Survey companies map forests, pipelines and open mines far from airfields and mains power. They need a fixed-wing survey drone that carries a mapping camera for a working day and starts from the catapult they already own. It has to come down on rough ground in clearings about 100 m across, ringed by 15 m trees. Two people bring it in a van and rig it with hand keys. They need it held off the ground while they load it and take the camera out from below. Once down, it must not be dragged off by the wind. One outside switch must stop it.

The catapult's carriage holds three necks, each 9 mm in diameter and 3 mm long with a 15 mm head. Two are abreast, 84 mm apart. The third is on the centreline, 615 mm behind them and 6 mm lower. The camera body is 90 x 90 x 66 mm, with four M3 holes on a 72 mm square and a 64 mm lens that reaches 42 mm down.

This is a middle-priced product: cost matters, but less than bringing the camera home. The maker is a small plastics and plywood shop. It can't lay up laminates, and each year's few sets must pay for any mould.

| Target | Value |
|---|---|
| Volume | 50 a year |
| Take-off mass | under 25 kg (legal limit) |
| Payload | 3.5 kg |
| Span, for forest tracks | at most 3.7 m |
| Longest packed piece | at most 2.4 m |
| Endurance | 8 h at 80 km/h |
| On-board supply | 150 W at 14.4 V |
| Catapult | 6 g, release at 20 m/s |
| Gusts in flight | 4 g |
| Touchdown | at most 7 m/s, wind up to 12 m/s |
| Weather | -20 to +40 °C, rain |

# The design

**What the day's work demands**

I budget 22 kg at take-off, with 3.5 kg of payload and about 4 kg of energy store. The pieces add up to about 24.5 kg, so I reckon with that. It gives these load cases:

- Launch: 24.5 x 9.81 x 6 = 1,442 N, or 481 N on each neck if they share equally.
- Gust: 4 g gives 961 N of lift.
- Release at 20 m/s: 0.96 m² of wing at a lift coefficient of 1.3 stalls at √(2 x 240 / (1.225 x 0.96 x 1.3)) = 17.7 m/s.
- Cruise: at an assumed glide ratio of 12, drag is 20 N. At 22.2 m/s and 60 % propeller efficiency that takes 740 W. Making 150 W of electricity adds about 210 W, so the shaft gives 0.95 kW.

**Energy, landing and joints**

| Choice | Taken | What loses, and why |
|---|---|---|
| Energy | 40 cc four-stroke petrol engine | Batteries: about 8.2 kWh for 8 h, 41 kg at 200 Wh/kg. Two-stroke at 600 g/kWh: 3.9 kg of fuel lasts 6.8 h |
| Landing | 12 m² parachute | Belly landing: gliding in over 15 m trees uses 180 m before the slide begins |
| Wing joints | two, 500 mm from the middle | One in the middle: 345 N m instead of 151 N m at 4 g |
| Propeller | on the nose | Behind the pod: it would turn where the tail boom and the canopy's lines run |

The tank holds 5.3 litres, or 3.9 kg. At 450 g/kWh it lasts 3.9 / (0.95 x 0.45) = 9.1 h.

**Keeping the balance as fuel burns**

The pod is 180 mm wide and 239 mm deep. From the front it holds engine, battery, camera with avionics above it, tank, and parachute. The tank's middle lies 6 mm from the centre of gravity, so the trim hardly changes in flight. The wing sits on top, over the tank.

A boom carries a 904 mm stabiliser with a fixed fin at each end. The two fins have 0.09 m² on a 1.2 m arm. Ailerons steer, so the fins need no servos.

**A wing from tubes and formed sheet**

At 4 g an outer panel lifts 301 N, centred 0.50 m from its joint: 151 N m. The 24.8 x 21 mm carbon joiner has a section modulus of 728 mm³, so it sees 207 MPa. In a middle joint the same tube would see 474 MPa. The unbroken 30 x 25 mm centre spar sees 345,000 / 1,372 = 251 MPa. With a factor of 1.5 that makes 311 MPa in the joiner and 377 MPa in the spar; the tubes' maker must still confirm that they hold this.

The 1 mm skins would buckle between ribs. Routed foam lattices, bonded to both skins, leave them free over 28 mm at most in most of the wing. At 4 g and 40 °C the skins see 10 MPa, and aircraft practice asks for 1.5 times the load. With windows of 36 mm I estimate buckling at 11 MPa; 28 mm gives 11 x (36/28)² = 18.2 MPa, and the 30.4 mm over the centre spar 11 x (36/30.4)² = 15.4 MPa. That is too near the 15 MPa asked for to rest on an estimate, so this strip needs backing too. A few spots are wider, such as the 36 mm over each joiner socket and the 60 mm between the mount ribs. The first hold 11 MPa, 1.1 times the load, and the second only 11 x (36/60)² = 4.0 MPa, 0.4 times. These fall short, and their backing has still to be worked out.

A panel slides on with its joiner, an incidence pin and a plug. One screw locks it.

**Getting down, and letting go**

The canopy opens at about 5 g, or 1,200 N. The ring's cord loop passes down a fairlead in the wing to a steel slug, held by a half-round sear. The pull goes through the sear's block, a plywood plate and two wing bearers into the tank frames. Whether the 6 mm plate holds 1,200 N in bending isn't shown, and must be calculated before release.

A full canopy in 12 m/s wind pulls 0.5 x 1.225 x 144 x 0.8 x 12 = 850 N. The sear must turn under that pull. The pull passes through the sear's axis, so the servo only fights friction. Greased steel rubs at about 0.18, but dry it can reach 0.5, which takes 2 x 0.5 x 850 x 0.00243 = 2.07 N m. This axis therefore needs a stronger servo of its own, with more room and current. Its seat in the release plate, its room between the wing bearers and a supply of more than 3 A have still to be worked out.

The parachute hatch has no hinge. A pin frees its front, the pilot chute's spring throws it up, and it leaves tied to that chute, clear of the canopy.

**Six servos, so far of one kind**

Each gives 1.1 N m at its peak. Surface loads are for 120 km/h (680 Pa).

| Axis | Needed | Available |
|---|---|---|
| Aileron, ±20° | 0.2 x 680 x 0.0485 x 0.058 = 0.38 N m | 1.1 x 24/16 = 1.65 N m |
| Elevator, ±25° | 0.25 x 680 x 0.047 x 0.058 = 0.46 N m | 1.65 N m |
| Hatch pin | about 50 N, to be tested | 1.1 / 0.016 = 69 N |
| Canopy release | 2 x 0.18 x 850 x 0.00243 = 0.74 N m greased, 2.07 N m dry | 1.1 N m, too little when dry |
| Throttle | about 0.4 N m, to be tested | 1.1 N m |

The engine drives the propeller directly, with 2.5 N m at up to 8,000 rpm. Its crankcase bearings take the thrust. A 2:1 toothed belt turns the generator. At 4,000 rpm of the crank, 150 W takes 0.18 N m at the generator's shaft, before losses.

**What 50 sets a year can pay for**

Injection moulds for skins a metre long would never pay. Forming needs one mould surface per skin.

| Pieces | Material | Process and what it asks |
|---|---|---|
| Skins of pod, boom, wing and tail; hatches | PC-ABS, 0.75 to 1.4 mm | thermoformed and routed; pod and boom split down the middle, with 3° of draft at the seam |
| Cowling | PPSU, 1.4 mm | thermoformed; a bought heat shield lines the exhaust side |
| Frames, trays, ribs | birch plywood, mostly 3 to 12 mm | laser-cut, with tabs that locate each other |
| Firewall, wing bearers, stand | birch plywood, 9 and 15 mm | routed; inside corners relieved for the cutter |
| Wing and stabiliser cores | rigid foam | routed; the thin middle core is laser-cut |
| Ailerons, elevators | spruce | sawn from bevelled strip |
| Fairings, sills, tip caps, small frames, stabiliser end ribs | PETG, ASA | filament printing |
| Engine plate, boom rings, horns | aluminium 6061-T6 | laser-cut and drilled |
| Lock and release blocks | aluminium 6061-T6 | sawn bar, drilled or milled |
| Sear, slug, hatch pin | stainless steel 420 | turned, milled, hardened |
| Tank | HDPE | rotationally moulded |

Carbon tubes and strips are bought, as are engine, generator, propeller, servos, camera, radios, battery and parachute.

**Camera and stand**

The camera hangs on four rubber dampers and stands up through the lower tray. A rubber-lined opening there leaves 1.5 mm on each side. At launch 3.5 kg pushes with 206 N, and the lining takes what the dampers can't.

The stand is four plates that hook together. Its front cradle ends 2.5 mm behind the camera hatch's opening, so camera and battery come out with the aircraft in place.

**Leads and hoses**

Past the tank, the battery's and switch's leads run along the right wall and the elevator's along the left. There are plugs at the wing panels, centre section, boom and stabiliser. The spark lead stays ahead of the firewall. The feed hose passes the avionics inside a sealed tube. The main switch has two poles: one cuts the ignition's supply, the other the battery's.

**Order of building, and service**

1. Fit out the firewall, thread the longerons, and add the trays with their boards.
2. Close the tank between its frames, then add deck, parachute floor and boom.
3. Bond on the pod halves. Fit release, camera, engine and cowling.
4. Add tail, parachute and hatch, then the wing.

In the field the wing needs four bolts and two lock screws. With the wing off, the release plate lifts out and uncovers the tank's stopper. The tank itself is built in for life.

**Check against the brief**

| Target | Verdict |
|---|---|
| 50 a year | not shown: the moulds for skins and tank have to be costed against one year's sets |
| Mass under 25 kg | to be tested: budget 22 kg, but the pieces add up to about 24.5 kg |
| Payload 3.5 kg | to be tested on the dampers at 6 g |
| Span 3.7 m | met: 3.30 m |
| Packed piece 2.4 m | met: fuselage 2.09 m |
| 8 h at 80 km/h | to be tested: 9.1 h estimated |
| 150 W at 14.4 V | to be tested at cruise speed |
| Catapult | necks met: 9 mm across and 3 mm long with 15 mm heads, two 84 mm apart, the third 615 mm behind and 6 mm lower; 6 g and the stall, 17.7 m/s or 18.5 m/s at 40 °C, to be tested |
| 4 g gusts | missed as drawn: most of the skins hold 1.5 times the load or more, but the wider spots only 1.1 to 0.4 times; to be tested once these are backed |
| Touchdown 7 m/s | missed as drawn: nothing on the belly is made to crush. The sink is √(2 x 240 / (1.225 x 0.8 x 12)) = 6.4 m/s, or 6.7 m/s in the thinner air of 40 °C. That is within the limit, but too near it for an assumed drag coefficient; drop tests must confirm it, or the canopy must grow |
| Clearing of 100 m | to be tested: opened at 50 m in full wind with the tank empty, it sinks at 5.8 m/s and drifts 103 m, so it must open upwind |
| Not dragged by wind | missed as drawn: the servo stalls if friction reaches 0.27, and dry steel can reach 0.5; to be tested with the stronger servo |
| Weather | to be tested |
| Camera out on the stand; one switch | met |
| Middle price | not costed; parts and labour have to be priced before release |

There are three more weak spots. Under the canopy the aircraft hangs 3 to 7° nose down, and it lands on its launch pegs and belly with nothing made to crush. A propeller blade that stops pointing down reaches 216 - (647 - 478) = 47 mm below the belly and strikes first, so a way to park it level is needed. To bring the camera home, the belly needs replaceable foam pads, their depth to be worked out for the brief's 7 m/s and kept clear of carriage, stand and lens. Formed sheet is also heavier than a laminate would be, which uses up most of the mass margin.

Open points, not yet in the model that follows:

- Backing for the wing skins' wider spots, release servo, belly pads and a way to park the propeller level: all four hold up its release, as does the release plate's strength, which is still to be calculated.
- Their weight has to fit into the 0.5 kg left below 25 kg.

design.py (build123d, millimetres) builds the pieces and their assembly, and ends with product, the parts list, where each made piece names the folder of its shop programs. Its other words: bodies: what moves as one, the first standing still; joins: how the copies of a body hold; joints: a tree, each at 0 in the pose drawn; stops: copies that meet at the end of a range; loops: pins that close a linkage; couples: gears, screws, belts and cables; cables: drawn only; order: each copy with the way it comes from, and how far; show: about six seconds of the product at work; carries: the load of its use; yearly: how many are made in a year; spec: the ratings, loads, sizes and flows of such a product; drives: what moves each axis; tools: tool points with their payload; balances: it walks, flies, swims or balances. Part 1 of 5:

FILE: design.py
"""Fixed-wing survey drone on its field stand. x: along the right wing, y: forward, z: up."""

import math
from bisect import bisect
from collections import namedtuple
from functools import cache

from build123d import *


# ---------------------------------------------------------------- sizes

BOND = 0.1  # glue line between a skin and what it lies on
SEAM = 0.08  # half the glue line between two skins
FILM = 0.06  # paint under a screw's head
PLAY = 0.2  # tabs in slots, tubes in ribs
THIN, PLY, STOUT, THICK, BLOCK, BEARER = 3, 4, 6, 9, 12, 15  # plywood
PLATE, SHEET = 6.35, 3.04  # aluminium
CLEAR, COUNTERSINK = {3: 3.4, 4: 4.5, 5: 5.5}, 6.9  # clearance holes, and the countersink for M3
PILOT, WOOD_PILOT = 1.7, 2.1  # for the 2.2 mm servo screws, and for 2.9 mm screws
CORNER = 4  # routed openings
RELIEF, INSET = (3.5, 7), 0.33  # corner reliefs of small and large routed slots, and how far they are set in

POD_FRONT, POD_END, POD_HALF, POD_WALL = 297, -682, 90, 1.4
BOOM_FRONT, BOOM_END, BOOM_WALL, BOOM_DOME = POD_END - 2 * PLATE, -1469, 1.1, 24
COWL_FRONT, COWL_EDGE, COWL_RAKE, RAKE_FROM, RAKE_LEVEL = 544, 9, 0.17, 400, 606
LEAN = 0.055  # draft at the centre seam
TAPE = (24, 0.5)  # the strips that back the centre seams
# y, half width, belly, foot and head of the flat side, back, fullness below and above
POD = [(POD_END, 57, 551, 620, 634, 700, 0.58, 0.58), (-650, 61, 544, 612, 634, 702, 0.58, 0.58), (-615, 67, 532, 599, 635, 704, 0.58, 0.59),
       (-552, 78, 506, 572, 637, 707, 0.6, 0.6), (-497, 86, 491, 548, 639, 709, 0.62, 0.61), (-440, POD_HALF, 482, 529, 641, 711, 0.65, 0.62),
       (-350, POD_HALF, 478, 526, 643, 711, 0.68, 0.66), (-290, POD_HALF, 478, 526, 645, 710, 0.68, 0.84), (-20, POD_HALF, 478, 526, 645, 710, 0.68, 0.84),
       (60, POD_HALF, 478, 526, 644, 716, 0.68, 0.66), (130, POD_HALF, 478, 526, 643, 717, 0.68, 0.62), (POD_FRONT, POD_HALF, 481, 528, 643, 717, 0.68, 0.62)]
COWL = [POD[-1], (330, *POD[-1][1:]), (370, 88, 483, 531, 643, 717, 0.68, 0.62), (420, 82, 487, 533, 644, 716, 0.68, 0.6),
        (480, 69, 497, 538, 645, 710, 0.68, 0.58), (520, 57, 507, 541, 646, 703, 0.68, 0.56), (COWL_FRONT, 49, 516, 544, 647, 697, 0.68, 0.55)]
BOOM = [(BOOM_END, 23, 608, 630, 633, 654, 0.55, 0.55), (-1340, 27, 602, 629, 634, 659, 0.55, 0.55), (-1240, 31, 597, 628, 635, 665, 0.55, 0.55),
        (-1040, 40, 583, 626, 635, 679, 0.56, 0.56), (-800, 51, 563, 623, 634, 694, 0.57, 0.57), (BOOM_FRONT, 56, 553, 621, 634, 699, 0.58, 0.58)]

# Openings in the skins
NOSE_RING, NOSE_FRONT, HUB_HOLE = 41, 566, 46
INLET, INLET_Z, INLET_CORNER, INLET_FRAME, INLET_SPIGOT = (58, 60), 570, 5, (3.5, 2.4, 0.45), (1.3, 4.6)  # frame: width, height, bed of filler; spigot: wall, depth
OVAL, OVAL_AT = (54, 33), (392, 589)
RECESS = [(452, 17), (400, 26), (345, 31), (320, 25), (306, 12)]
SHIELD, SHIELD_Y, SHIELD_Z = 0.8, (318, 500), (520, 616)
BAY_HALF, BAY_FRONT, BAY_END = 49, 15, -290  # under the wing
HATCH_FRONT, HATCH_END, HATCH_LEVEL, HATCH_GAP, RISER_NOTCH = -345, -640, 690, 0.8, (40, -347)
TONGUE, TONGUE_Y, TONGUE_Z, LEDGE_Z, LEDGE_LAP, LEDGE_JOINT = (20, 3.5), (-652, -637, -606), 693.3, (684, 693), 10, -540  # the hatch's tongue, and the sill that it hooks under
BELLY_LEVEL, BAYS = 496, {-1: (100, 289), 1: (54, 202)}  # ends of the camera hatch below and the avionics hatch above
CLEAT, CLEAT_RISE, CLEAT_SCREW_X, CLEAT_SCREW_IN, INSERT = 16, 3, 50, {-1: 7, 1: 9}, (4, 6)
SEAL, SEAL_GROOVE, SEAL_HALF, SEAL_IN, SILL_WINDOW = (3, 2), 1.4, 67, 1.5, (61, 61, 195)  # foam tape under the avionics hatch; window: half width and ends
SCOOP_AT, SCOOP, FILTER = (135, 614), (24, 50, 9), (6.3, 5, 44)
WALL_SCREWS_Y, WALL_BLOCK = (110, 195), 18
FAIRING_HALF, FAIRING_WIDTH, FAIRING_Y, FAIRING_JOINT, FAIRING_CORNER, FAIRING_Z = 80, 10, (-312, 52), -130, 60, (686, 731)
VENT_Y, VENT, DRAIN_Y = -470, (16, 50), -200
PORT_Z, SWITCH_Y, LAMP_Y, SOCKET_Y, PORT, LAMP = 541, -408, -376, -345, 12, 6
FILLER_AT, NIPPLE_AT, NIPPLE, CONDUIT_AT, HOSE_WAY = (18, 632), (-66, 37), 6, (80, 632), (20, 680)  # filler valve, vent nipple and the hoses' ways
DISC_Y, DISC_SEAT, DISC_SCREWS = 250, 722, 20
EYES_X, EYES_Y, EYE_PILOT, EYE_DEPTH = 40, 211, 2, 17

# Frames and trays; front faces and undersides
FIREWALL_Y, TANK_FRONT_Y, TANK_REAR_Y, MAIN_Y = 302, 50, -222, -313
END_Y = POD_END + STOUT
LONGERON, LONGERONS = 8, [(x, z) for x in (-76, 76) for z in (534, 655)]
LOOM_X, LOOM_Z, LOOM_HOLE = 78, 590, 12
TAB, TAB_X = 24, 52
LOWER_Z, UPPER_Z, TANK_FLOOR_Z, CHUTE_FLOOR_Z, SHELF_Z, DECK_Z = 555, 622, 489, 566, 543, 696
TRAY_HALF, DECK_HALF, DECK_NECK, DECK_TOP, SILL_Z = 82, 52, 40, DECK_Z + STOUT, 516
BEARER_Z, BEARER_TAB, BEARER_NOTCH = 668, 18, (-203, -110, 9)  # notch: its ends and depth
RELEASE_PLATE, PLATE_SCREWS_Y, NUT_HOLE = (48, -216, -6), -80, {4: 5.5, 5: 6.5}  # half width and ends
SHELF_X, SHELF = 20, (64, 68)
FIREWALL_HOLES = {"generator": (62, 640), "ignition": (-62, 640), "throttle": (-10, 591)}
FIREWALL_HOLE = 14
RING_SCREWS = [(s * x, z) for x, z in ((39, 668), (42, 590)) for s in (-1, 1)]
RING_DOWELS, RING_WIDTH, BOOM_PLUG_Z = [(-48, 627), (48, 627)], 17, 596
BOOM_FORMERS, SPINE, SPINE_Z, SADDLE_Z = (-980, -1246, -1400), 12, 620, 639

# Launch pegs and cowling lugs
PEG_BLOCK, PEG_SCREWS, PEG_SHANK, PEG_FLATS = (36, 15.875, 19.05), 11, 12.5, 21
PEG_SIZE, PEG_THREAD, PEG_RELIEF, PEG_HOLE = 8, 14, (6.2, 2.5), 13
PEG_STEM, PEG_FLANGE, PEG_NECK, PEG_BUTTON = 12, (24, 3), (9, 3), (15, 3)
PEGS = [(x, FIREWALL_Y + PEG_BLOCK[1] / 2, 496) for x in (-42, 42)] + [(0, MAIN_Y + PEG_BLOCK[1] / 2, 490)]
LUG, LUG_STEP, COWL_SCREWS_Z = (12.7, 14.287, 24), 10, (536, 600)
LUG_X, LUG_Y = POD_HALF - POD_WALL - LUG[0] / 2, FIREWALL_Y + LUG[1] / 2

# Engine bay
CRANK_Z, ENGINE_Y, CYLINDER_Y, HEAD_Z, PROP_Y, PROP_HUB, PROP_ANGLE = 647, 445, 480, 566, 571, 15, 37
PROP_PITCH = 305
BLADE = [(12, 22, 13), (35, 27, 9), (60, 35, 6.5), (100, 38, 5), (140, 34, 4), (180, 25, 2.8), (203, 17, 2), (216, 6, 1.2)]  # radius, chord, thickness
PROP_WASHER, PROP_BORE, PROP_NUT, SPINNER, SPINNER_THREAD, TOMMY = (30, 4), 8.2, 4, (23, 13, 24), 11, (3, 20)
SPINNER_PROFILE = [(SPINNER[0] / 2, 0), (SPINNER[0] / 2, 5), (SPINNER[1] / 2, SPINNER[2] - 1), (SPINNER[1] / 2 - 1.5, SPINNER[2])]
MOUNT_Y, ISOLATOR = ENGINE_Y - PLATE, 20
MOUNTS = [(x, z) for x in (-44, 44) for z in (612, 676)]
ENGINE_SCREWS = [(x, CRANK_Z + z) for x in (-24, 24) for z in (-24, 24)]  # engine flange, 4 x M5
FOOT_Y, FOOT_LOBE, FOOT_WINDOW, BACKING = FIREWALL_Y + SHEET, 13, (52, 38), (116, 19)  # the plates that spread the standoffs' load on the firewall
ENGINE_PILOT, STANDOFF, STANDOFF_THREAD = 22, (15.875, MOUNT_Y - ISOLATOR - FOOT_Y), 12
GENERATOR_Z, GENERATOR_SCREWS, SPACER_X, SPACER, SPACER_BORE = CRANK_Z - 57.7, 12.5, 23, (9.525, 20), 4.5  # centres for a belt of 69 teeth
GENERATOR_Y = MOUNT_Y - SPACER[1] - SHEET
BELT_Y, BELT, BELT_PITCH, TEETH = 430.5, (9, 1.3), 3, (40, 20)
GUARD, GUARD_WALL, GUARD_SCREWS = (31.5, 679.5, 24), 2, [(0, 617), (0, 674)]  # half width, top, depth
THROTTLE_X, THROTTLE_Y, THROTTLE_Z, THROTTLE_RANGE = 44, 420, SHELF_Z + STOUT + 1, 75
SILENCER_AT, SILENCER_YAW, HEADER_BEND = (-63, 440, HEAD_Z), 22, 22
IGNITION_Z, IGNITION_EARS, BOX_SCREWS, LEAD = 644, 39, 20, 5
TIES = [(-1, 362, 0), (1, 362, 0), (1, 398, 90)]  # side, y and turn: spark lead and generator lead on top of the lower standoffs, feed hose outside

# Tank, camera, avionics
TANK, TANK_Y, TANK_CORNER, TANK_WALL, NECK, NECK_Y, NECK_BORE = (140, 259, 168), -88, 22, 3, (40, 20), -4, 25
TANK_Z, STRAP, STRAPS_Y = TANK_FLOOR_Z + PLY, (20, 1.2), (-42, -185)
TANK_PAD, TANK_PADS_Z = (90, 24, 6), (557, 624)  # they leave the tank 2 % for its tolerance and swelling
CAMERA_Y, CAMERA_SCREWS, LENS_HOLE, WINDOW, GLASS, GLASS_Z = 162, 36, 70, 62, 70, 487
DAMPER, DAMPER_THREAD, CAMERA_DAMPERS = 15, 5, [(x, CAMERA_Y + y) for x in (-58, 58) for y in (-38, 38)]
CRADLE, CRADLE_Z, CAMERA_WAY, BUMPER, BATTERY_WAY = (136, 96), LOWER_Z - DAMPER - PLY, 100, 3.5, (77, 208)
CATCHES, CATCH_POST, CATCH_HOLE = [(x, CAMERA_Y) for x in (-57, 57)], 20, 12
BATTERY, BATTERY_Y = (136, 56, 56), 247
PILOT_BOARD, POWER_BOARD, BOARD_HOLES, BOARD_THICK, AUTOPILOT_Y, POWER_Y = (84, 60), (120, 66), (76, 52), 1.6, 95, 161
POWER_PLUGS = {"radio": (-55, 28), "ignition": (-46, 28), "regulator": (-25, 28), "battery": (-8, 28), "ground": (22, 28), "camera": (47, 28), "switch": (55, 17),
               "hatch latch": (55, -8), "canopy release": (55, -19.5), "throttle": (28, -28.5), "elevator": (16, -28.5), "wing": (-19, -28.5),
               "autopilot": (-51, -28.5), "signals": (-47, -16)}
PILOT_PLUGS = {"power": (0, 25), "speed": (-24, 25), "signals": (-8, -25), "radio": (-37, 8), "receiver": (37, 8), "camera": (37, -10)}
BOARD_Z, REGULATOR_Y, RADIO_X, RADIO_Y, TRAY_WAY_X, TRAY_WAYS_Y = UPPER_Z + PLY + DAMPER, 244, 50, 252, 68, (88, 174)

# Servos and linkages, the same on all six axes
SERVO_CASE, SERVO_SHAFT, SERVO_LUGS = (35, 30, 10), 8, [(-8, 12.5), (-8, -26.5), (-39.5, -7)]  # thin wing servo, 30 x 10 pocket
ARM, ARM_FACE, ARM_SLOT, PUSHROD, HORN, EYE_WIDTH = 16, 5.5, 26, 75, 24, 4
DOOR, DOOR_AT, DOOR_DROP, DOOR_WALL, DOOR_SCREWS = (77, 54), (-17.5, -7), 7, 1.2, [(-51, -7), (16, -7)]
GUIDE, GUIDE_BORE, GUIDE_DEPTH, GUIDE_SCREWS, GUIDE_THREAD = (31.75, 30, 28.575), 12, 25.5, 11, 8
PIN, PIN_TIP, PIN_EYE, PIN_FLAT, PULL, PIN_DROP = 4, 8.5, 23, 3, 14, ARM + 1
PIN_PLAY, PIN_HEAD, PIN_SHOULDER, PIN_END = 0.2, 9, GUIDE[1] / 2 + 1, PIN_EYE + 5
POST, POST_HOLE, POST_THREAD, RELEASE_Y, LATCH_Y = 7.938, 4.5, 7.5, -62, -380
# The centre of gravity lies at y = -82. With the canopy out of its bay it lies at -47 (dry) to -56 (full), 130 under the riser's ring,
# so the aircraft hangs 3 to 7 degrees nose down, and lands on its pegs and belly.
FAIRLEAD, FAIRLEAD_HEAD, FAIRLEAD_Z, MOUTH, RISER_BORE = (12.7, 57), (19.05, 3), 706, 3, 9.5
RISER_BLOCK, RISER_BLOCKS_Z = (-23.2, 18), (713, 736)  # its ends, from the fairlead
RELEASE_BLOCK, RELEASE_SCREWS, SLUG_SEAT = (19.05, 34, 19.05), 12, 17
SLUG, SLUG_TAB, SLUG_EYE, SLUG_GROOVE = (9.2, 24), (3, 9), (4, 18.5), (4.8, 0.6)  # tab: thickness, height; eye: size, level; groove: radius of its middle, extra length
SEAR_BORE, SEAR_PLAY, SEAR_Y, SEAR_DROP, SEAR_NOTCH, SEAR_RANGE = 5, 0.15, 4.9, 9, (10, -0.4), 75  # notch: length, and its flat from the axis
SEAR_TIP, SEAR_CLIP, SEAR_HEAD, SEAR_SPIGOT, SEAR_THREAD = 12, (4, 0.9), (9, 13), (7, 2.8, 2.6), 6  # head: size, end; spigot: size, length, flat
RISER_RING, RISER_CORD = (8, 4), 2.5  # ring: radius and wire
ROOT = 0.762  # in the milled corners of hardened pieces
HATCH_RANGE, HATCH_AWAY = 40, 80
PACK, PACK_HEIGHT, PILOT_CHUTE = [(-408, 52), (-490, 52), (-612, 32)], 122, (-455, 64)  # y and half width of the packed canopy

# Wing, from the nose of the centre section
WING_AT, INCIDENCE, DIHEDRAL = (0, 35, 732), 3, 1.7
TAIL_CUT = 5  # every aerofoil is cut off by this, which leaves a blunt trailing edge
CHORD, TIP_CHORD, TIP_NOSE, CENTRE_HALF, PANEL_SPAN, CAP = 356 + TAIL_CUT, 188 + TAIL_CUT, -78, 500, 1112, 37
WING_FOIL, WING_WALL = (0.135, 0.02), 1  # thickness and camber
SPAR_AT, SPAR, JOINER_BORE, JOINER, SOCKET, JOINER_GRIP = (-135, 9.5), 30, 25, (24.8, 21), 28, 200
REAR_TUBE_AT, DOWEL_AT, STUD_AT, PLUG_AT, ROD_ANTENNA_Y = (-245, 6), (-275, 5), (-165, 7), (-215, 6.5), -188
MOUNT_RIB_X, WING_BOLTS, FOOT = 36, [(-22, 736), (-250, 723)], 22
LOCK_BLOCK, LOCK_Y, LOCK_Z = (19.05, 44, 22.225), -175, -3
STUD, STUD_NECK, STUD_LENGTH, STUD_HEAD = 8, (6, 5), 24, (12, 2)
LOCK_X, PITOT_X = CENTRE_HALF - STOUT - LOCK_BLOCK[0] / 2, CENTRE_HALF - STOUT - 6
PLUG, TAIL_PLUG, DECK_PLUG_X, DECK_PLUG_Y = (18, 9, 20, 14), (13, 8, 12, 10), MOUNT_RIB_X - BLOCK / 2 - 4.5, -190  # length, width, heights of plug and socket
AERIAL_PLUG, DECK_PLUG = (-DECK_PLUG_X, DECK_PLUG_Y), (DECK_PLUG_X, DECK_PLUG_Y)
WEB_AT, SPAR_CAP, WEB_START = 0.3, (10, 2), 8
PANEL_RIBS = [(JOINER_GRIP - STOUT, STOUT), (650, THIN), (PANEL_SPAN - PLY, PLY)]
CORE_END, CORE_TAIL, CORE_CORNER, MIDDLE_CORE = 468, 20, 6.5, 10  # the centre section's cores end short of the lock blocks
CELL, CORE_WEB, CORE_NOSE = (230, 28), 6, 12  # largest window in a core, and the foam that stays between windows and at the nose
LEAD_WAY, LEAD_WAYS_Y, POCKET_Z, TAIL_POCKET_Z = 10, (-92, -204), 12, 4
HINGE_BLOCK = (18, 9, BLOCK)
FLAP, HINGE_GAP, SHROUD, END_GAP, HINGE_SHANK = 58, 2.6, 1.8, 1.5, 3.2
AILERON, AILERON_THICK, AILERON_Z, AILERON_LINK, AILERON_HINGES, AILERON_RANGE = (14, 851), 15, 3.5, 69, (40, 300, 560, 820), 20
SWEEP = math.degrees(math.atan((CHORD - TIP_CHORD + TIP_NOSE) / PANEL_SPAN))

# Tail
STAB_AT, STAB_CHORD, STAB_HALF, STAB_FOIL, STAB_WALL = (0, -1256, 657), 180 + TAIL_CUT, 452, (0.1, 0), 0.8
STAB_SPAR, STAB_SPAR_Y, STAB_RIB_X, STAB_BOLTS, STAB_SEAT, STAB_FOOT = 10, -91, 11, (-30, -105), 2, 12
STAB_SOLE, STAB_BOLT_HOLE = SADDLE_Z + STOUT - STAB_AT[2], 4.2
STAB_PLUG, STAB_LEAD = (THICK / 2 - STAB_RIB_X + TAIL_PLUG[1] / 2 + BOND, -76), -55  # the elevator's plug, and where its lead passes the rib
ELEVATOR, ELEVATOR_THICK, ELEVATOR_LINK, ELEVATOR_HINGES, ELEVATOR_RANGE, YOKE_X, YOKE_LEG = (30, 436), 10.5, 66, (90, 400), 25, 48, 30
FIN = [(-1436, 653, 4), (-1365, 634, 200), (-1288, 627, 80), (-1246, 646, 20), (-1316, 932, 12), (-1376, 928, 200), (-1432, 919, 7)]  # y, z, corner radius
FIN_THICK, FIN_EDGE, FIN_WALL, FIN_SCREWS, GROMMET, GROMMET_BORE = 8, 5.5, 0.75, (-31, -117), (12, 8, 1), 4.5
FIN_FOOT_Z = 670

# Stand
STAND_Y, STAND_HALF, STAND_TOP, LINER = (-324, 93), 250, 700, 5
SIDE_X, SIDE_TOP, HOOKS_Z, HOOK, BOLT_Z, BOLT_OUT = 212, 417, (75, 305), (48, 26, 24), 390, 8  # hook: neck, drop, reach
POST_SLOT, FOOT_ARCH, BRACE = (145, 192, 470, 648), (180, 64), 24
CROSS_WINDOW, SIDE_WINDOW = (330, 260, 280), (280, 275, 208)  # width, height, level of the middle

# ---------------------------------------------------------------- places

UP, DOWN, FORE, AFT, RIGHT, LEFT = (0, 0, 1), (0, 0, -1), (0, 1, 0), (0, -1, 0), (1, 0, 0), (-1, 0, 0)
SIDES = (-1, 1)
FLOOR = (Align.CENTER, Align.CENTER, Align.MIN)
ROOF = (Align.CENTER, Align.CENTER, Align.MAX)
WING = Pos(WING_AT) * Rot(INCIDENCE, 0, 0)
STAB = Pos(STAB_AT)
ELEVATOR_HINGE = Pos(0, FLAP + TAIL_CUT - STAB_CHORD, 0)


def panel_place(side):
    return WING * Pos(side * (CENTRE_HALF + 1), 0, 0) * Rot(0, -side * DIHEDRAL, 0)


def aileron_hinge(side):
    """The hinge line's place in its panel."""
    return Pos(0, FLAP + TAIL_CUT - CHORD, AILERON_Z) * Rot(0, 0, side * SWEEP)


def facing(point, way):
    """A place whose z points that way."""
    return Plane(point, x_dir=FORE if abs(way[0]) > 0.9 else RIGHT, z_dir=way).location


def across(y):
    """A plate across the fuselage, its front face at y."""
    return Plane.XZ.offset(-y).location


def along(x):
    """A plate along the chord, its left face at x."""
    return Plane.YZ.offset(x).location


def spot(place, x=0, y=0, z=0):
    return (place * Pos(x, y, z)).position


def heading(place, way):
    return spot(place, *way) - place.position


def spaced(first, last, count, before=0, after=0):
    return [first + (last - first) * k / (count - 1) for k in range(-before, count + after)]


def mirrored(points):
    """The outline that (y, half width) rows give in plan."""
    return [(w, y) for y, w in points[::-1]] + [(-w, y) for y, w in points]


# ---------------------------------------------------------------- fuselage lines


def between(rows, y):
    """The row at y, on curves that pass through the rows and never overshoot them; beyond the rows they run straight on."""
    steps = [b[0] - a[0] for a, b in zip(rows, rows[1:])]
    rates = [[(v - u) / h for u, v in zip(a, b)] for a, b, h in zip(rows, rows[1:], steps)]
    slopes = [rates[0], *([2 * p * q / (p + q) if p * q > 0 else 0 for p, q in zip(a, b)] for a, b in zip(rates, rates[1:])), rates[-1]]
    k = min(max(bisect([r[0] for r in rows], y) - 1, 0), len(steps) - 1)
    share, h = (y - rows[k][0]) / steps[k], steps[k]
    t = min(max(share, 0), 1)
    return [(1 + 2 * t) * (1 - t) ** 2 * a + t * (1 - t) ** 2 * h * p + t * t * (3 - 2 * t) * b + t * t * (t - 1) * h * q + (share - t) * (b - a)
            for a, b, p, q in zip(rows[k], rows[k + 1], slopes[k], slopes[k + 1])]


def station(rows, y, inset=0.0):
    """A section's sizes at y, inset from the outer skin."""
    row, aft, fore = between(rows, y), between(rows, y - 0.5), between(rows, y + 0.5)
    for i, way in ((1, -1), (2, 1), (5, -1)):
        row[i] += way * inset * math.hypot(1, fore[i] - aft[i])
    return row[1:]


def flank(sizes, at):
    """One side of a section: rounded back, flat side, rounded belly."""
    w, belly, foot, head, back, below, above = sizes
    upper = [(0, back), (above * w, back - LEAN * above * w), (w, head + above * (back - head)), (w, head)]
    lower = [(w, foot), (w, foot - below * (foot - belly)), (below * w, belly + LEAN * below * w), (0, belly)]
    return [Edge.make_bezier(*(at(*p) for p in upper)), Edge.make_line(at(w, head), at(w, foot)), Edge.make_bezier(*(at(*p) for p in lower))]


def raked(x, y, z, lean):
    """The y of a point of a leaning section."""
    return y + lean * (z - RAKE_LEVEL - 0.35 * x)


def half_section(sizes, y, side, skirt, lean=0.0):
    """One half of a section; with a skirt it runs on past the seam."""
    def at(x, z):
        return Vector(side * x, raked(x, y, z, lean), z)

    belly, back = sizes[1], sizes[4]
    seam = [at(0, belly), *([at(-skirt, belly - LEAN * skirt), at(-skirt, back + LEAN * skirt)] if skirt else []), at(0, back)]
    return Wire([*flank(sizes, at), *(Edge.make_line(a, b) for a, b in zip(seam, seam[1:]))])


def whole_section(sizes, y=None):
    """A whole section, flat on the table or standing at y."""
    def at(side):
        return lambda x, z: Vector(side * x, z) if y is None else Vector(side * x, y, z)

    return Wire([*flank(sizes, at(1)), *flank(sizes, at(-1))])


def frame_outline(rows, front, thickness, inset):
    """The largest flat outline that stays inside the skin over its whole thickness."""
    a, b = station(rows, front, inset), station(rows, front - thickness, inset)
    face = Face(whole_section([pick(p, q) for pick, p, q in zip((min, max, max, min, min, min, min), a, b)]))
    return face if face.normal_at().Z > 0 else -face


def on_pod(x, y, face):
    """The place on the pod's back (1) or belly (-1), its z pointing out of the skin."""
    def level(dx, dy):
        return flank(station(POD, y + dy), Vector)[1 - face].find_intersection_points(Axis((abs(x + dx), 0, 0), FORE))[0].Y

    return facing((x, y, level(0, 0)), tuple(face * Vector(level(-1, 0) - level(1, 0), level(0, -1) - level(0, 1), 2).normalized()))


def half_width(rows, y, z, inset):
    """Across the back of a section, at a level."""
    return flank(station(rows, y, inset), Vector)[0].find_intersection_points(Axis((0, z, 0), RIGHT))[0].X


EYES = [on_pod(side * EYES_X, EYES_Y, 1) for side in SIDES]
BAY_SCREWS = {face: [[on_pod(side * CLEAT_SCREW_X, y, face) for side in SIDES] for y in (aft + CLEAT_SCREW_IN[face], fore - CLEAT_SCREW_IN[face])]
              for face, (aft, fore) in BAYS.items()}
NIPPLE_SEAT = on_pod(*NIPPLE_AT, -1)
LEVELS = {-1: BELLY_LEVEL, 1: HATCH_LEVEL}


@cache
def pod_body(side, inset=0.0, skirt=0.0, past=0):
    """Half the pod as a solid; past: stations by which it runs on beyond its open ends."""
    return Solid.make_loft([half_section(station(POD, y, inset), y, side, skirt) for y in spaced(POD_END, POD_FRONT, 50, past, past)])


@cache
def pod_length(aft, fore, inset=0.0):
    """Both halves of the pod between two stations."""
    return Solid.make_loft([whole_section(station(POD, y, inset), y) for y in spaced(aft, fore, 4 + round((fore - aft) / 30))])


@cache
def boom_body(side, inset=0.0, skirt=0.0, past=0):
    start, wires = BOOM_END + BOOM_DOME, []
    for turn in (80, 66, 52, 38, 24, 10):
        y, size = start - (BOOM_DOME - inset) * math.sin(math.radians(turn)), math.cos(math.radians(turn))
        w, *levels, below, above = station(BOOM, y, inset)
        middle = (levels[1] + levels[2]) / 2
        wires.append(half_section((w * size, *(middle + (z - middle) * size for z in levels), below, above), y, side, skirt))
    for y in [start + 3, start + 13, start + 28, start + 50, *spaced(start + 85, BOOM_FRONT, 14, after=past)]:
        wires.append(half_section(station(BOOM, y, inset), y, side, skirt))
    return Solid.make_loft(wires)


def rake(y):
    """How far the cowling's sections lean forward."""
    return COWL_RAKE * max((y - RAKE_FROM) / (COWL_FRONT - RAKE_FROM), 0) ** 2


@cache
def cowl_body(side, inset=0.0, skirt=0.0, past=0):
    stations = [*spaced(POD_FRONT, COWL_FRONT - 16, 32, past), COWL_FRONT - 11]
    wires = [half_section(station(COWL, y, inset), y, side, skirt, rake(y)) for y in stations]
    for turn in (10, 30, 50, 70, 88):
        y = COWL_FRONT - COWL_EDGE + (COWL_EDGE - inset) * math.sin(math.radians(turn))
        less = (COWL_EDGE - inset) * (1 - math.cos(math.radians(turn)))
        chin = 2 * COWL_RAKE * inset * math.sin(math.radians(turn))
        w, belly, foot, head, back, *fullness = station(COWL, y, inset)
        wires.append(half_section((w - less, belly + less + chin, foot, head, back - less, *fullness), y, side, skirt, rake(y)))
    with BuildPart() as body:
        with BuildSketch(Plane((0, 0, CRANK_Z), x_dir=(-side, 0, 0), z_dir=(0, 0, -side))) as ring:
            Polygon((0, COWL_FRONT - 20), (NOSE_RING + 2 - inset, COWL_FRONT - 20), (NOSE_RING - inset, NOSE_FRONT - 3 - inset), (0, NOSE_FRONT - inset), align=None)
            fillet(ring.vertices().sort_by(Axis.X)[-2], 7 - inset)
        revolve(axis=Axis((0, 0, CRANK_Z), FORE))
        split(bisect_by=Plane((-side * skirt, 0, 0), z_dir=(side, 0, 0)))
        add(Solid.make_loft(wires))
    return body.part


# ---------------------------------------------------------------- aerofoils


def rise(u, foil, face):
    """Distance of the upper (1) or lower (-1) surface from the chord at u chords from the nose, in chords."""
    thickness, camber = foil
    return 5 * thickness * (0.2969 * u ** 0.5 - 0.126 * u - 0.3516 * u ** 2 + 0.2843 * u ** 3 - 0.1036 * u ** 4) + face * 4 * camber * u * (1 - u)


@cache
def surface(nose, chord, foil, face, inset=0.0):
    """Points (y, z) of one surface from nose to tail, inset from the outer skin."""
    def outer(t):
        u = 1 - math.cos(t)
        return Vector(nose - chord * u, chord * rise(u, foil, face))

    def inner(t):
        way = (outer(t + 1e-4) - outer(t - 1e-4)).normalized()
        return outer(t) + Vector(-way.Y, way.X) * inset

    inside, beyond = 1.0, math.pi / 2
    for _ in range(30):
        middle = (inside + beyond) / 2
        inside, beyond = (middle, beyond) if inner(middle).Y > 0 else (inside, middle)
    points = [inner(t) for t in spaced(0, inside, 21)[1:]]
    return [(nose - inset, 0), *((p.X, face * p.Y) for p in points[:-1]), (points[-1].X, 0)]


def curve(points):
    return Edge.make_spline([Vector(p) for p in points], parameters=list(range(len(points))))


def panel_station(x):
    """Nose and chord of an outer panel, x from its root."""
    return TIP_NOSE * x / PANEL_SPAN, CHORD + (TIP_CHORD - CHORD) * x / PANEL_SPAN


def panel_skin_z(x, y, face):
    nose, chord = panel_station(abs(x))
    return face * chord * rise((nose - y) / chord, WING_FOIL, face)


def stab_skin_z(x, y, face):
    return face * STAB_CHORD * rise(-y / STAB_CHORD, STAB_FOIL, face)


def panel_ends(side, past=0.0):
    return [(side * x, *panel_station(x)) for x in (-past, PANEL_SPAN + past)]


def centre_ends(past=0.0):
    return [(side * (CENTRE_HALF + past), 0, CHORD) for side in SIDES]


def stab_ends(past=0.0):
    return [(side * (STAB_HALF + past), 0, STAB_CHORD) for side in SIDES]


def ruled(root, tip):
    """The solid between two outlines that stand along the chord."""
    if abs(root.length - tip.length) > BOND:
        return Solid.make_loft([root, tip], ruled=True)
    return Solid.extrude(Face(root), tip.position_at(0) - root.position_at(0))


def skin(ends, foil, face, wall):
    """An upper or lower skin, ruled between its two ends (x, nose, chord)."""
    wires = []
    for x, nose, chord in ends:
        outer, inner = ([(x, y, z) for y, z in surface(nose, chord, foil, face, inset)] for inset in (0.0, wall))
        wires.append(Wire([curve(outer), Edge.make_line(outer[-1], inner[-1]), curve(inner[::-1]), Edge.make_line(inner[0], outer[0])]))
    return ruled(*wires)


def under_skin(ends, foil, wall):
    """All that lies between the lower skin's glue line and a level well above it."""
    wires = []
    for x, nose, chord in ends:
        floor = [(x, y, z) for y, z in surface(nose, chord, foil, -1, wall + BOND)]
        lid = [floor[-1], (x, floor[-1][1], 20), (x, floor[0][1], 20), floor[0]]
        wires.append(Wire([curve(floor), *(Edge.make_line(a, b) for a, b in zip(lid, lid[1:]))]))
    return ruled(*wires)


def between_skins(ends, foil, wall):
    """All that lies between the glue lines of an upper and a lower skin."""
    wires = []
    for x, nose, chord in ends:
        upper, lower = ([(x, y, z) for y, z in surface(nose, chord, foil, face, wall + BOND)] for face in (1, -1))
        wires.append(Wire([curve(upper), curve(lower), Edge.make_line(upper[-1], lower[-1])] if upper[-1] != lower[-1] else [curve(upper), curve(lower)]))
    return ruled(*wires)


def rib_outline(nose, chord, foil, wall, tail):
    """A rib from the nose back to y = tail."""
    with BuildSketch() as rib:
        with BuildLine():
            upper, lower = (surface(nose, chord, foil, face, wall + BOND) for face in (1, -1))
            add([curve(upper), curve(lower), Edge.make_line(upper[-1], lower[-1])] if upper[-1] != lower[-1] else [curve(upper), curve(lower)])
        make_face()
        with Locations((tail, 0)):
            Rectangle(chord, chord, align=(Align.MAX, Align.CENTER), mode=Mode.SUBTRACT)
    return rib.sketch


def rounded(points, radius):
    with BuildSketch() as outline:
        Polygon(*points, align=None)
        fillet(outline.vertices(), radius)
    return outline.sketch if outline.sketch.faces()[0].normal_at().Z > 0 else Sketch([-outline.sketch.faces()[0]])


# ---------------------------------------------------------------- linkages

Linkage = namedtuple("Linkage", "base servo arm rod near far")


def linkage(plane, pivot, servo_z, swing=0.0, ahead=1, hand=1, tilt=0.0):
    """Servo, arm, pushrod and its two screws, in the plane x = 0 of the given place.
    pivot: (y, z) of the horn's hole; swing: the arm's angle from straight down; hand: the way that the servo's shaft points."""
    reach = Vector(0, math.sin(math.radians(swing)), -math.cos(math.radians(swing))) * ARM
    far = Vector(0, *pivot)
    drop = servo_z + reach.Z - far.Z
    near = far + Vector(0, ahead * math.sqrt(PUSHROD ** 2 - drop ** 2), drop)
    shaft = plane * Pos(near - reach) * Pos(-hand * ARM_FACE, 0, 0)
    base = shaft * Rot(tilt, 0, 0)
    rod = plane * Pos(near) * Pos(hand * (EYE_WIDTH + PLAY * 2) / 2, 0, 0) * Rot(math.degrees(math.atan2((far - near).Z, (far - near).Y)), 0, 0)
    return Linkage(base, base * Rot(0, 90 - 90 * hand, 0), shaft * Rot(swing, 0, 0) * Rot(0, 0, 90 - 90 * hand), rod,
                   plane * facing(near, (hand, 0, 0)), plane * facing(far, (hand, 0, 0)))


def surface_linkage(hinge, x, hand, skin_z):
    """The linkage of a control surface, its servo's door flush with the lower skin."""
    middle = spot(hinge, x - hand * (ARM_FACE - DOOR_AT[0]), PUSHROD + DOOR_AT[1])
    slope = (skin_z(middle.X, middle.Y + 10, -1) - skin_z(middle.X, middle.Y - 10, -1)) / 20
    level = skin_z(middle.X, middle.Y, -1) - slope * DOOR_AT[1] + DOOR_DROP - middle.Z
    return linkage(hinge * Pos(x, 0, 0), (0, -HORN), level, hand=hand, tilt=math.degrees(math.atan(slope)))


def placed(place, links):
    return Linkage(*(place * each for each in links))


AILERON_LINKS = {side: surface_linkage(aileron_hinge(side), side * AILERON_LINK, -side, panel_skin_z) for side in SIDES}
ELEVATOR_LINKS = surface_linkage(ELEVATOR_HINGE, -ELEVATOR_LINK, 1, stab_skin_z)
LATCH, RELEASE = Pos(0, LATCH_Y, DECK_Z), Pos(0, RELEASE_Y, DECK_Z) * Rot(0, 0, 180)
PIN_LINKS = linkage(Pos(PIN_FLAT, 0, 0), (PIN_EYE, -PIN_DROP), -1, swing=-math.degrees(math.asin(PULL / 2 / ARM)))
SEAR_AXIS, SEAR_FACE = Pos(0, SEAR_Y, -SEAR_DROP), SEAR_HEAD[1] + SHEET
SEAR = RELEASE * SEAR_AXIS * facing((0, 0, 0), RIGHT) * Rot(0, 0, 180 - SEAR_RANGE)
SEAR_LINKS = linkage(Pos(SEAR_FACE, 0, 0), tuple(spot(SEAR_AXIS * Rot(-SEAR_RANGE / 2, 0, 0), z=-ARM))[1:], -1, swing=-SEAR_RANGE / 2)
BARREL = Pos(THROTTLE_X, THROTTLE_Y, THROTTLE_Z) * Rot(-THROTTLE_RANGE / 2, 0, 0)
THROTTLE_LINKS = linkage(Pos(THROTTLE_X, 0, 0), tuple(spot(BARREL, z=-ARM))[1:], THROTTLE_Z, swing=-THROTTLE_RANGE / 2, ahead=-1)
LINKAGES = {"left aileron": placed(panel_place(-1), AILERON_LINKS[-1]), "right aileron": placed(panel_place(1), AILERON_LINKS[1]),
            "elevator": placed(STAB, ELEVATOR_LINKS), "hatch latch": placed(LATCH, PIN_LINKS), "canopy release": placed(RELEASE, SEAR_LINKS),
            "throttle": THROTTLE_LINKS}


def in_plan(place):
    """The same place as seen from above."""
    way = heading(place, RIGHT)
    return Location((place.position.X, place.position.Y, 0), math.degrees(math.atan2(way.Y, way.X)))


def servo_seat():
    """The window and three pilot holes for a servo that lies flat in a tray."""
    depth, length, _ = SERVO_CASE
    with BuildSketch() as seat:
        with Locations((-depth - PLAY, SERVO_SHAFT + PLAY)):
            Rectangle(depth + ARM_FACE + 2, length + 2 * PLAY, align=(Align.MIN, Align.MAX))
        with Locations((ARM_FACE - 1.5, 0)):
            Rectangle(7, ARM_SLOT)
        with Locations(*SERVO_LUGS):
            Circle(PILOT / 2)
    return seat.sketch


# ---------------------------------------------------------------- fuselage skins


def glue_line(point, way):
    """The plane at which a skin is trimmed, just short of its seam."""
    return Plane(point, z_dir=way).offset(SEAM)


WALL_SCREWS = [(y, UPPER_Z - WALL_BLOCK / 2) for y in WALL_SCREWS_Y]


@cache
def pod_openings(side):
    """What is routed out of a pod half: from above and below (x, y), and from the side (y, z)."""
    with BuildSketch() as top:
        add(rounded(mirrored([(HATCH_FRONT, 78), (HATCH_END, 58)]), CORNER))
        add(rounded(mirrored([(BAY_FRONT, BAY_HALF), (BAY_END, BAY_HALF)]), 10))
        with Locations(*[(x, DISC_Y) for x in (-DISC_SCREWS, 0, DISC_SCREWS)]):
            Circle(5)
        add(rounded(mirrored([(y, POD_HALF - 8) for y in BAYS[1]]), CORNER))
    with BuildSketch() as belly:
        add(rounded(mirrored([(y, POD_HALF - 8) for y in BAYS[-1]]), CORNER))
        with Locations(PEGS[2][:2]):
            Circle(PEG_HOLE / 2)
        with Locations((0, VENT_Y)):
            RectangleRounded(*VENT, 6)
        with Locations((0, DRAIN_Y)):  # drains rain and spilt fuel
            Circle(5)
    with BuildSketch() as wall:
        with Locations((SWITCH_Y, PORT_Z), (SOCKET_Y, PORT_Z), FILLER_AT):
            Circle(PORT / 2 + BOND)
        with Locations((LAMP_Y, PORT_Z)):
            Circle((LAMP + BOND) / 2)
        with Locations(*WALL_SCREWS):
            Circle(CLEAR[3] / 2)
        with Locations(SCOOP_AT):
            RectangleRounded(SCOOP[0] - 10, SCOOP[1] - 12, CORNER)
    return top.sketch, belly.sketch, wall.sketch if side > 0 else None


def pod_half(side):
    top, belly, wall = pod_openings(side)
    with BuildPart() as half:
        add(pod_body(side))
        add(pod_body(side, POD_WALL, 1, 1), mode=Mode.SUBTRACT)
        extrude(Pos(0, 0, HATCH_LEVEL) * top, 50, dir=UP, mode=Mode.SUBTRACT)
        extrude(Pos(0, 0, BELLY_LEVEL) * belly, 50, dir=DOWN, mode=Mode.SUBTRACT)
        with Locations(EYES[side > 0]):
            Cylinder(CLEAR[3] / 2, 10, mode=Mode.SUBTRACT)
        if wall:
            extrude(along(POD_HALF - 10) * wall, 20, dir=RIGHT, mode=Mode.SUBTRACT)
        else:
            with Locations(NIPPLE_SEAT):
                Cylinder((NIPPLE + BOND) / 2, 10, mode=Mode.SUBTRACT)
        for y, way in ((0, (side, 0, 0)), (POD_END, FORE), (POD_FRONT, AFT)):
            split(bisect_by=glue_line((0, y, 0), way))
    return half.part


def make_left_pod_half():
    return pod_half(-1)


def make_right_pod_half():
    return pod_half(1)


def recess(inset=0.0):
    with BuildSketch() as outline:
        add(rounded([(y, HEAD_Z + z) for z, y in mirrored(RECESS)], 8))
        if inset:
            offset(amount=-inset)
    return outline.sketch


@cache
def cowl_openings(side):
    """What is routed out of a cowling half: from the side (y, z), from ahead (x, z) and from below (x, y)."""
    with BuildSketch() as wall:
        if side > 0:
            with Locations(OVAL_AT):
                Ellipse(*OVAL)
        else:
            add(recess())
        with Locations(*[(LUG_Y, z) for z in COWL_SCREWS_Z]):
            Circle(CLEAR[4] / 2)
    with BuildSketch() as front:
        with Locations((0, CRANK_Z)):
            Circle(HUB_HOLE / 2)
        with Locations((0, INLET_Z)):
            RectangleRounded(*INLET, INLET_CORNER)
    with BuildSketch() as belly:
        x, y, _ = PEGS[side > 0]
        with Locations((x, y - PEG_HOLE)):  # open to the rear, so that the cowling slides off past the pegs
            SlotCenterToCenter(2 * PEG_HOLE, PEG_HOLE, 90)
    return wall.sketch, front.sketch, belly.sketch


def cowl_half(side):
    wall, front, belly = cowl_openings(side)
    with BuildPart() as half:
        add(cowl_body(side))
        add(cowl_body(side, POD_WALL, 1, 1), mode=Mode.SUBTRACT)
        extrude(along(side * 60) * wall, 40, dir=(side, 0, 0), mode=Mode.SUBTRACT)
        extrude(across(COWL_FRONT - 25) * front, 60, dir=FORE, mode=Mode.SUBTRACT)
        extrude(Pos(0, 0, BELLY_LEVEL) * belly, 50, dir=DOWN, mode=Mode.SUBTRACT)
        for way in ((side, 0, 0), FORE):
            split(bisect_by=glue_line((0, POD_FRONT, 0), way))
    return half.part


def make_left_cowling_half():
    return cowl_half(-1)


def make_right_cowling_half():
    return cowl_half(1)


INLET_PLACE = facing((0, raked(0, COWL_FRONT + INLET_FRAME[1], INLET_Z, COWL_RAKE), INLET_Z), (0, 1, -COWL_RAKE))


def make_inlet_frame():
    """Its spigot is bonded into the cowling's opening."""
    (width, height, bed), (wall, depth), seen = INLET_FRAME, INLET_SPIGOT, INLET_PLACE.inverse()

    def opening(inset):
        with BuildSketch(Plane(seen * across(COWL_FRONT + 20) * Pos(0, INLET_Z))) as outline:
            RectangleRounded(*(size - 2 * inset for size in INLET), INLET_CORNER - inset)
        return outline.sketch

    with BuildPart() as frame:
        with BuildSketch():
            RectangleRounded(INLET[0] + 2 * width, INLET[1] * math.hypot(1, COWL_RAKE) + 2 * width, INLET_CORNER + width)
        extrude(amount=-height - 2)
        add([Pos(0, 0, bed) * seen * cowl_body(side, 0, 1) for side in SIDES], mode=Mode.SUBTRACT)
        extrude(opening(BOND), 50, dir=heading(seen, AFT))
        extrude(opening(BOND + wall), 50, dir=heading(seen, AFT), mode=Mode.SUBTRACT)
        Box(2 * INLET[0], 2 * INLET[1], depth, align=ROOF, mode=Mode.INTERSECT)
    return frame.part


@cache
def stab_notch():
    """The bed of the stabiliser in the boom, in (y, z)."""
    _, nose, level = STAB_AT
    bed = [(nose + y, level + z - 0.5) for y, z in surface(0, STAB_CHORD, STAB_FOIL, -1)[5:]]
    with BuildSketch() as notch:
        with BuildLine() as line:
            Spline(*bed)
            Polyline(bed[-1], (bed[-1][0] - 3, level + 0.5), (bed[-1][0] - 3, level + 22), (nose + 1, level + 22), (nose + 1, level - 1))
            Spline((nose + 1, level - 1), bed[0], tangents=[(0, -1), line.edges().filter_by(GeomType.BSPLINE)[0] % 0])
        make_face()
    return notch.sketch


def boom_half(side):
    with BuildPart() as half:
        add(boom_body(side))
        add(boom_body(side, BOOM_WALL, 1, 1), mode=Mode.SUBTRACT)
        extrude(along(0) * stab_notch(), 40, both=True, mode=Mode.SUBTRACT)
        for way in ((side, 0, 0), AFT):
            split(bisect_by=glue_line((0, BOOM_FRONT, 0), way))
    return half.part


def make_left_boom_half():
    return boom_half(-1)


def make_right_boom_half():
    return boom_half(1)


def hatch_blank(aft, fore, inset=0.0):
    return pod_length(aft - 20, fore + 8, inset)


def beyond(level, face, aft, fore):
    """All that lies above (1) or below (-1) a level, between two stations."""
    with BuildPart() as block:
        with Locations((0, (aft + fore) / 2, level)):
            Box(2 * POD_HALF, fore - aft, 50, align=FLOOR if face > 0 else ROOF)
    return block.part


def hatch_cover(aft, fore, face, screws):
    """A cap of the pod's skin, cut off level."""
    with BuildPart() as cover:
        add(beyond(LEVELS[face] + face * HATCH_GAP, face, aft + HATCH_GAP, fore - HATCH_GAP))
        add(hatch_blank(aft, fore), mode=Mode.INTERSECT)
        add(hatch_blank(aft, fore, POD_WALL), mode=Mode.SUBTRACT)
        with Locations(*screws):
            Cylinder(CLEAR[3] / 2, 10, mode=Mode.SUBTRACT)
    return cover.part


HATCH_EYE = Pos(0, LATCH_Y, station(POD, LATCH_Y)[4])


def riser_notch():
    return holes(10, [RISER_NOTCH])


def make_hatch():
    """It has no hinge: the pilot chute lifts its front, and it slides out from under the sill and leaves with the chute."""
    with BuildPart() as cover:
        add(hatch_cover(HATCH_END, HATCH_FRONT, 1, [HATCH_EYE]))
        extrude(Pos(0, 0, HATCH_LEVEL) * riser_notch(), 50, dir=UP, mode=Mode.SUBTRACT)
    return cover.part


TETHER = (0, TONGUE_Y[2] - 6, TONGUE_Z + 4.5)


def make_hatch_tongue():
    (tip, root, front), (width, thickness) = TONGUE_Y, TONGUE
    with BuildPart() as tongue:
        with BuildSketch(along(0)):
            Polygon((tip, TONGUE_Z), (front, TONGUE_Z), (front, TONGUE_Z + 20), (root, TONGUE_Z + 20), (root, TONGUE_Z + thickness), (tip + 3, TONGUE_Z + thickness),
                    (tip, TONGUE_Z + thickness / 2), align=None)
        extrude(amount=width / 2, both=True)
        add(hatch_blank(HATCH_END, HATCH_FRONT, POD_WALL + BOND), mode=Mode.INTERSECT)
        with Locations(TETHER):
            Cylinder(1.5, width, rotation=(0, 90, 0), mode=Mode.SUBTRACT)
    return tongue.part


def hatch_sill(xs, ys):
    """A length of the ledge under the hatch's edge; its rear end bridges the tongue"""
    (foot, top), end, front = LEDGE_Z, HATCH_END - PLAY, HATCH_FRONT + LEDGE_LAP
    rim = [(y, half_width(POD, y, top, POD_WALL + BOND) - 1) for y in spaced(front, end, 12)]
    with BuildPart() as sill:
        extrude(Pos(0, 0, foot) * patch(xs, ys), 30, dir=UP)
        add(pod_length(POD_END, front + 8, POD_WALL + BOND), mode=Mode.INTERSECT)
        add(beyond(top, 1, end, MAIN_Y), mode=Mode.SUBTRACT)
        with BuildSketch(Plane.XY.offset(foot)):
            Polygon(*mirrored(rim), align=None)
        extrude(amount=30, dir=UP, mode=Mode.SUBTRACT)
        with Locations((0, HATCH_END, TONGUE_Z + TONGUE[1] + PLAY)):
            Box(TONGUE[0] + 2, 2 * (HATCH_END - TONGUE_Y[0]) + 16, 30, align=ROOF, mode=Mode.SUBTRACT)
    return sill.part


def make_left_hatch_sill():
    return hatch_sill((-POD_HALF, 0), (LEDGE_JOINT + PLAY, HATCH_FRONT + LEDGE_LAP))


def make_right_hatch_sill():
    return hatch_sill((0, POD_HALF), (LEDGE_JOINT + PLAY, HATCH_FRONT + LEDGE_LAP))


def make_rear_hatch_sill():
    return hatch_sill((-POD_HALF, POD_HALF), (END_Y, LEDGE_JOINT - PLAY))


def make_avionics_hatch():
    return hatch_cover(*BAYS[1], 1, sum(BAY_SCREWS[1], []))

def make_camera_hatch():  # camera and battery come out through it
    with BuildPart() as cover:
        add(hatch_cover(*BAYS[-1], -1, sum(BAY_SCREWS[-1], [])))
        with Locations((0, CAMERA_Y, BELLY_LEVEL)):
            Cylinder(WINDOW / 2, 50, align=ROOF, mode=Mode.SUBTRACT)
    return cover.part


INSERT_DROP = POD_WALL + 2 * BOND


def ledge(level, face, aft, fore, screws, cuts=()):
    """What a hatch is screwed to, inside the skin"""
    with BuildPart() as block:
        add(beyond(level, face, aft, fore))
        for cut in cuts:
            extrude(Pos(0, 0, level) * cut, 50, dir=(0, 0, face), mode=Mode.SUBTRACT)
        add(hatch_blank(aft, fore, POD_WALL + BOND), mode=Mode.INTERSECT)
        with Locations(*screws):
            Cylinder(INSERT[0] / 2, INSERT_DROP + INSERT[1] + 1.5, align=ROOF, mode=Mode.SUBTRACT)
    return block.part


def make_rear_belly_cleat():
    """It also backs the skin where this lies in the stand's front cradle."""
    return ledge(BELLY_LEVEL + CLEAT_RISE, -1, TANK_FRONT_Y, BAYS[-1][0] + CLEAT - 3, BAY_SCREWS[-1][0], [window(56, TANK_FRONT_Y + 5, STAND_Y[1] - THICK, 8)])


def make_front_belly_cleat():
    return ledge(BELLY_LEVEL + CLEAT_RISE, -1, FIREWALL_Y - THICK - CLEAT, FIREWALL_Y - THICK, BAY_SCREWS[-1][1])


def seal_bed(depth, proud):
    """A band round the avionics hatch's rim, from a depth under the hatch's inside to a height over it."""
    aft, fore = BAYS[1][0] + SEAL_IN, BAYS[1][1] - SEAL_IN
    with BuildPart() as bed:
        with BuildSketch(Plane.XY.offset(LEDGE_Z[0])):
            add(window(SEAL_HALF, aft, fore, 8))
            add(window(SEAL_HALF - SEAL[0], aft + SEAL[0], fore - SEAL[0], 8 - SEAL[0]), mode=Mode.SUBTRACT)
        extrude(amount=50, dir=UP)
        add(hatch_blank(*BAYS[1], POD_WALL - proud), mode=Mode.INTERSECT)
        add(hatch_blank(*BAYS[1], POD_WALL + depth), mode=Mode.SUBTRACT)
    return bed.part


def make_avionics_sill():
    """It runs all round under the hatch, with a groove for the seal."""
    screws = sum(BAY_SCREWS[1], [])
    opening = window(*SILL_WINDOW, 5) - holes(12, [tuple(spot(place, z=-INSERT[1]))[:2] for place in screws])
    with BuildPart() as sill:
        add(ledge(LEDGE_Z[0], 1, TANK_FRONT_Y, EYES_Y - THICK / 2, screws, [opening]))
        add(seal_bed(SEAL_GROOVE, 1), mode=Mode.SUBTRACT)
    return sill.part


def make_wall_block():
    """Ties the right wall to the upper tray"""
    with BuildPart() as block:
        with BuildSketch():
            Rectangle(WALL_BLOCK, WALL_BLOCK)
            Circle(WOOD_PILOT / 2, mode=Mode.SUBTRACT)
        extrude(amount=BLOCK)
    return block.part


def fairing(aft, fore):
    """Blends the pod's back into the wing, and closes the bay under it."""
    (foot, head), (end, front) = FAIRING_Z, FAIRING_Y
    with BuildPart() as blend:
        with BuildSketch(along(0)):
            Polygon((aft, foot), (fore, foot), *([(front, head - 13), (WING_AT[1] - 2, head)] if fore == front else [(fore, head)]), (aft, head), align=None)
        extrude(amount=FAIRING_HALF, both=True)
        with BuildSketch(Plane.XY.offset(foot)):
            add(window(FAIRING_HALF, end, front, FAIRING_CORNER))
            add(window(FAIRING_HALF - FAIRING_WIDTH, end + FAIRING_WIDTH, WING_AT[1] - FAIRING_WIDTH, FAIRING_CORNER - FAIRING_WIDTH), mode=Mode.SUBTRACT)
        extrude(amount=head - foot, dir=UP, mode=Mode.INTERSECT)
        add(pod_length(aft - 10, fore + 10, -BOND), mode=Mode.SUBTRACT)
        add(WING * under_skin(centre_ends(), WING_FOIL, -3 * PLAY), mode=Mode.SUBTRACT)
    return blend.part


def make_front_fairing():
    return fairing(FAIRING_JOINT + SEAM, FAIRING_Y[1])


def make_rear_fairing():
    return fairing(FAIRING_Y[0], FAIRING_JOINT - SEAM)


# ---------------------------------------------------------------- frames and trays


def mortise(width, height, relief=0.0, ends=SIDES):
    """A slot that stands on y = 0; a routed one has its corners relieved."""
    with BuildSketch() as slot:
        Rectangle(width, height, align=(Align.CENTER, Align.MIN))
        if relief:
            with Locations(*[(side * (width / 2 - INSET * relief), height / 2 + end * (height / 2 - INSET * relief)) for side in SIDES for end in ends]):
                Circle(relief / 2)
    return slot.sketch


def tab_slots(level, thickness, places=(-TAB_X, TAB_X), relief=0.0):
    with BuildSketch() as slots:
        with Locations(*[(x, level - PLAY) for x in places]):
            add(mortise(TAB + PLAY, thickness + PLAY, relief))
    return slots.sketch


def window(half, foot, head, radius=14):
    return rounded([(-half, foot), (half, foot), (half, head), (-half, head)], radius)


def strip_relief(rows, front, thickness, wall, face=-1):
    """Room in a frame for the strip that backs the seam in the belly (-1) or the back (1)."""
    _, belly, _, _, back, *_ = station(rows, front)
    level = back if face > 0 else belly
    with BuildSketch() as relief:
        add(patch((-TAPE[0] / 2 - 1, TAPE[0] / 2 + 1), (level - 10, level + 10)))
        add(frame_outline(rows, front, thickness, wall + TAPE[1] + 3 * BOND), mode=Mode.SUBTRACT)
    return relief.sketch


def pod_frame(front, thickness, cuts, deck=0, looms=False):
    """A frame of the pod, with holes for the longerons; deck: half width of its notch; looms: the looms and the keel strip pass it."""
    with BuildPart() as frame:
        with BuildSketch():
            add(frame_outline(POD, front, thickness, POD_WALL + BOND))
            with Locations(*LONGERONS):
                Circle((LONGERON + PLAY) / 2, mode=Mode.SUBTRACT)
            if deck:
                with Locations((0, DECK_Z)):
                    Rectangle(2 * deck + PLAY, 40, align=(Align.CENTER, Align.MIN), mode=Mode.SUBTRACT)
            if looms:
                add(strip_relief(POD, front, thickness, POD_WALL), mode=Mode.SUBTRACT)
                with Locations((-LOOM_X, LOOM_Z), (LOOM_X, LOOM_Z)):
                    SlotOverall(2.5 * LOOM_HOLE, LOOM_HOLE, 90, mode=Mode.SUBTRACT)
            add(cuts, mode=Mode.SUBTRACT)
        extrude(amount=thickness)
    return frame.part


def holes(diameter, places):
    with BuildSketch() as pattern:
        with Locations(*places):
            Circle(diameter / 2)
    return pattern.sketch


def peg_screws(pegs):
    return [(x + side * PEG_SCREWS, z + PEG_BLOCK[2] / 2) for x, _, z in pegs for side in SIDES]


LUG_SCREWS = [(side * LUG_X, z + LUG_STEP) for side in SIDES for z in COWL_SCREWS_Z]
IGNITION_SCREWS = [(side * IGNITION_EARS, IGNITION_Z) for side in SIDES]


def make_firewall():
    return pod_frame(FIREWALL_Y, THICK, [
        *(tab_slots(z, PLY, relief=RELIEF[0]) for z in (LOWER_Z, UPPER_Z)), tab_slots(SHELF_Z, STOUT, [SHELF_X], RELIEF[0]), holes(CLEAR[5], MOUNTS),
        holes(CLEAR[4], LUG_SCREWS + peg_screws(PEGS[:2])), holes(LONGERON + PLAY, [CONDUIT_AT]), holes(FIREWALL_HOLE, FIREWALL_HOLES.values())])


def bearer_slots():
    with BuildSketch() as slots:
        with Locations(*[(side * MOUNT_RIB_X, BEARER_Z - PLAY) for side in SIDES]):
            add(mortise(BEARER + PLAY, BEARER_TAB + PLAY))
    return slots.sketch


def pad_windows(half):
    """They leave a bar behind each of the tank's pads."""
    lower, upper = TANK_PADS_Z
    reach = TANK_PAD[1] / 2 + 2
    return [window(half, BELLY_LEVEL + 12, lower - reach), window(half, lower + reach, upper - reach), window(half, upper + reach, BEARER_Z - 14, 7)]


def make_front_tank_frame():
    return pod_frame(TANK_FRONT_Y, PLY, [tab_slots(LOWER_Z, PLY), tab_slots(UPPER_Z, PLY), tab_slots(TANK_FLOOR_Z, PLY, [0]), bearer_slots(), *pad_windows(58),
                                         holes(LONGERON + PLAY, [CONDUIT_AT]), window(22, BEARER_Z - 5, LEDGE_Z[0], 6)], looms=True)


def make_rear_tank_frame():
    return pod_frame(TANK_REAR_Y, PLY, [tab_slots(TANK_FLOOR_Z, PLY, [0]), bearer_slots(), *pad_windows(58),
                                        window(22, BEARER_Z - 5, DECK_Z - 10, 6)], DECK_HALF, looms=True)


def make_main_frame():
    return pod_frame(MAIN_Y, STOUT, [tab_slots(CHUTE_FLOOR_Z, PLY + BOND), holes(CLEAR[4], peg_screws(PEGS[2:])),
                                     window(58, SILL_Z, CHUTE_FLOOR_Z - 12), window(58, CHUTE_FLOOR_Z + 16, DECK_Z - 14),
                                     window(12, DECK_Z - 30, DECK_Z + 10, 2)], DECK_NECK, looms=True)


def make_peg_doubler():
    """Stiffens the main frame's sill behind the rear launch peg."""
    with BuildPart() as doubler:
        with BuildSketch():
            add(frame_outline(POD, MAIN_Y - STOUT, STOUT, POD_WALL + BOND))
            add(window(66, 0, SILL_Z, 6), mode=Mode.INTERSECT)
            add([holes(CLEAR[4], peg_screws(PEGS[2:])), strip_relief(POD, MAIN_Y - STOUT, STOUT, POD_WALL)], mode=Mode.SUBTRACT)
        extrude(amount=STOUT)
    return doubler.part


def plug_window(y, z, size=PLUG):
    with BuildSketch() as opening:
        with Locations((y, z)):
            Rectangle(size[0] + PLAY, size[1] + PLAY)
    return opening.sketch
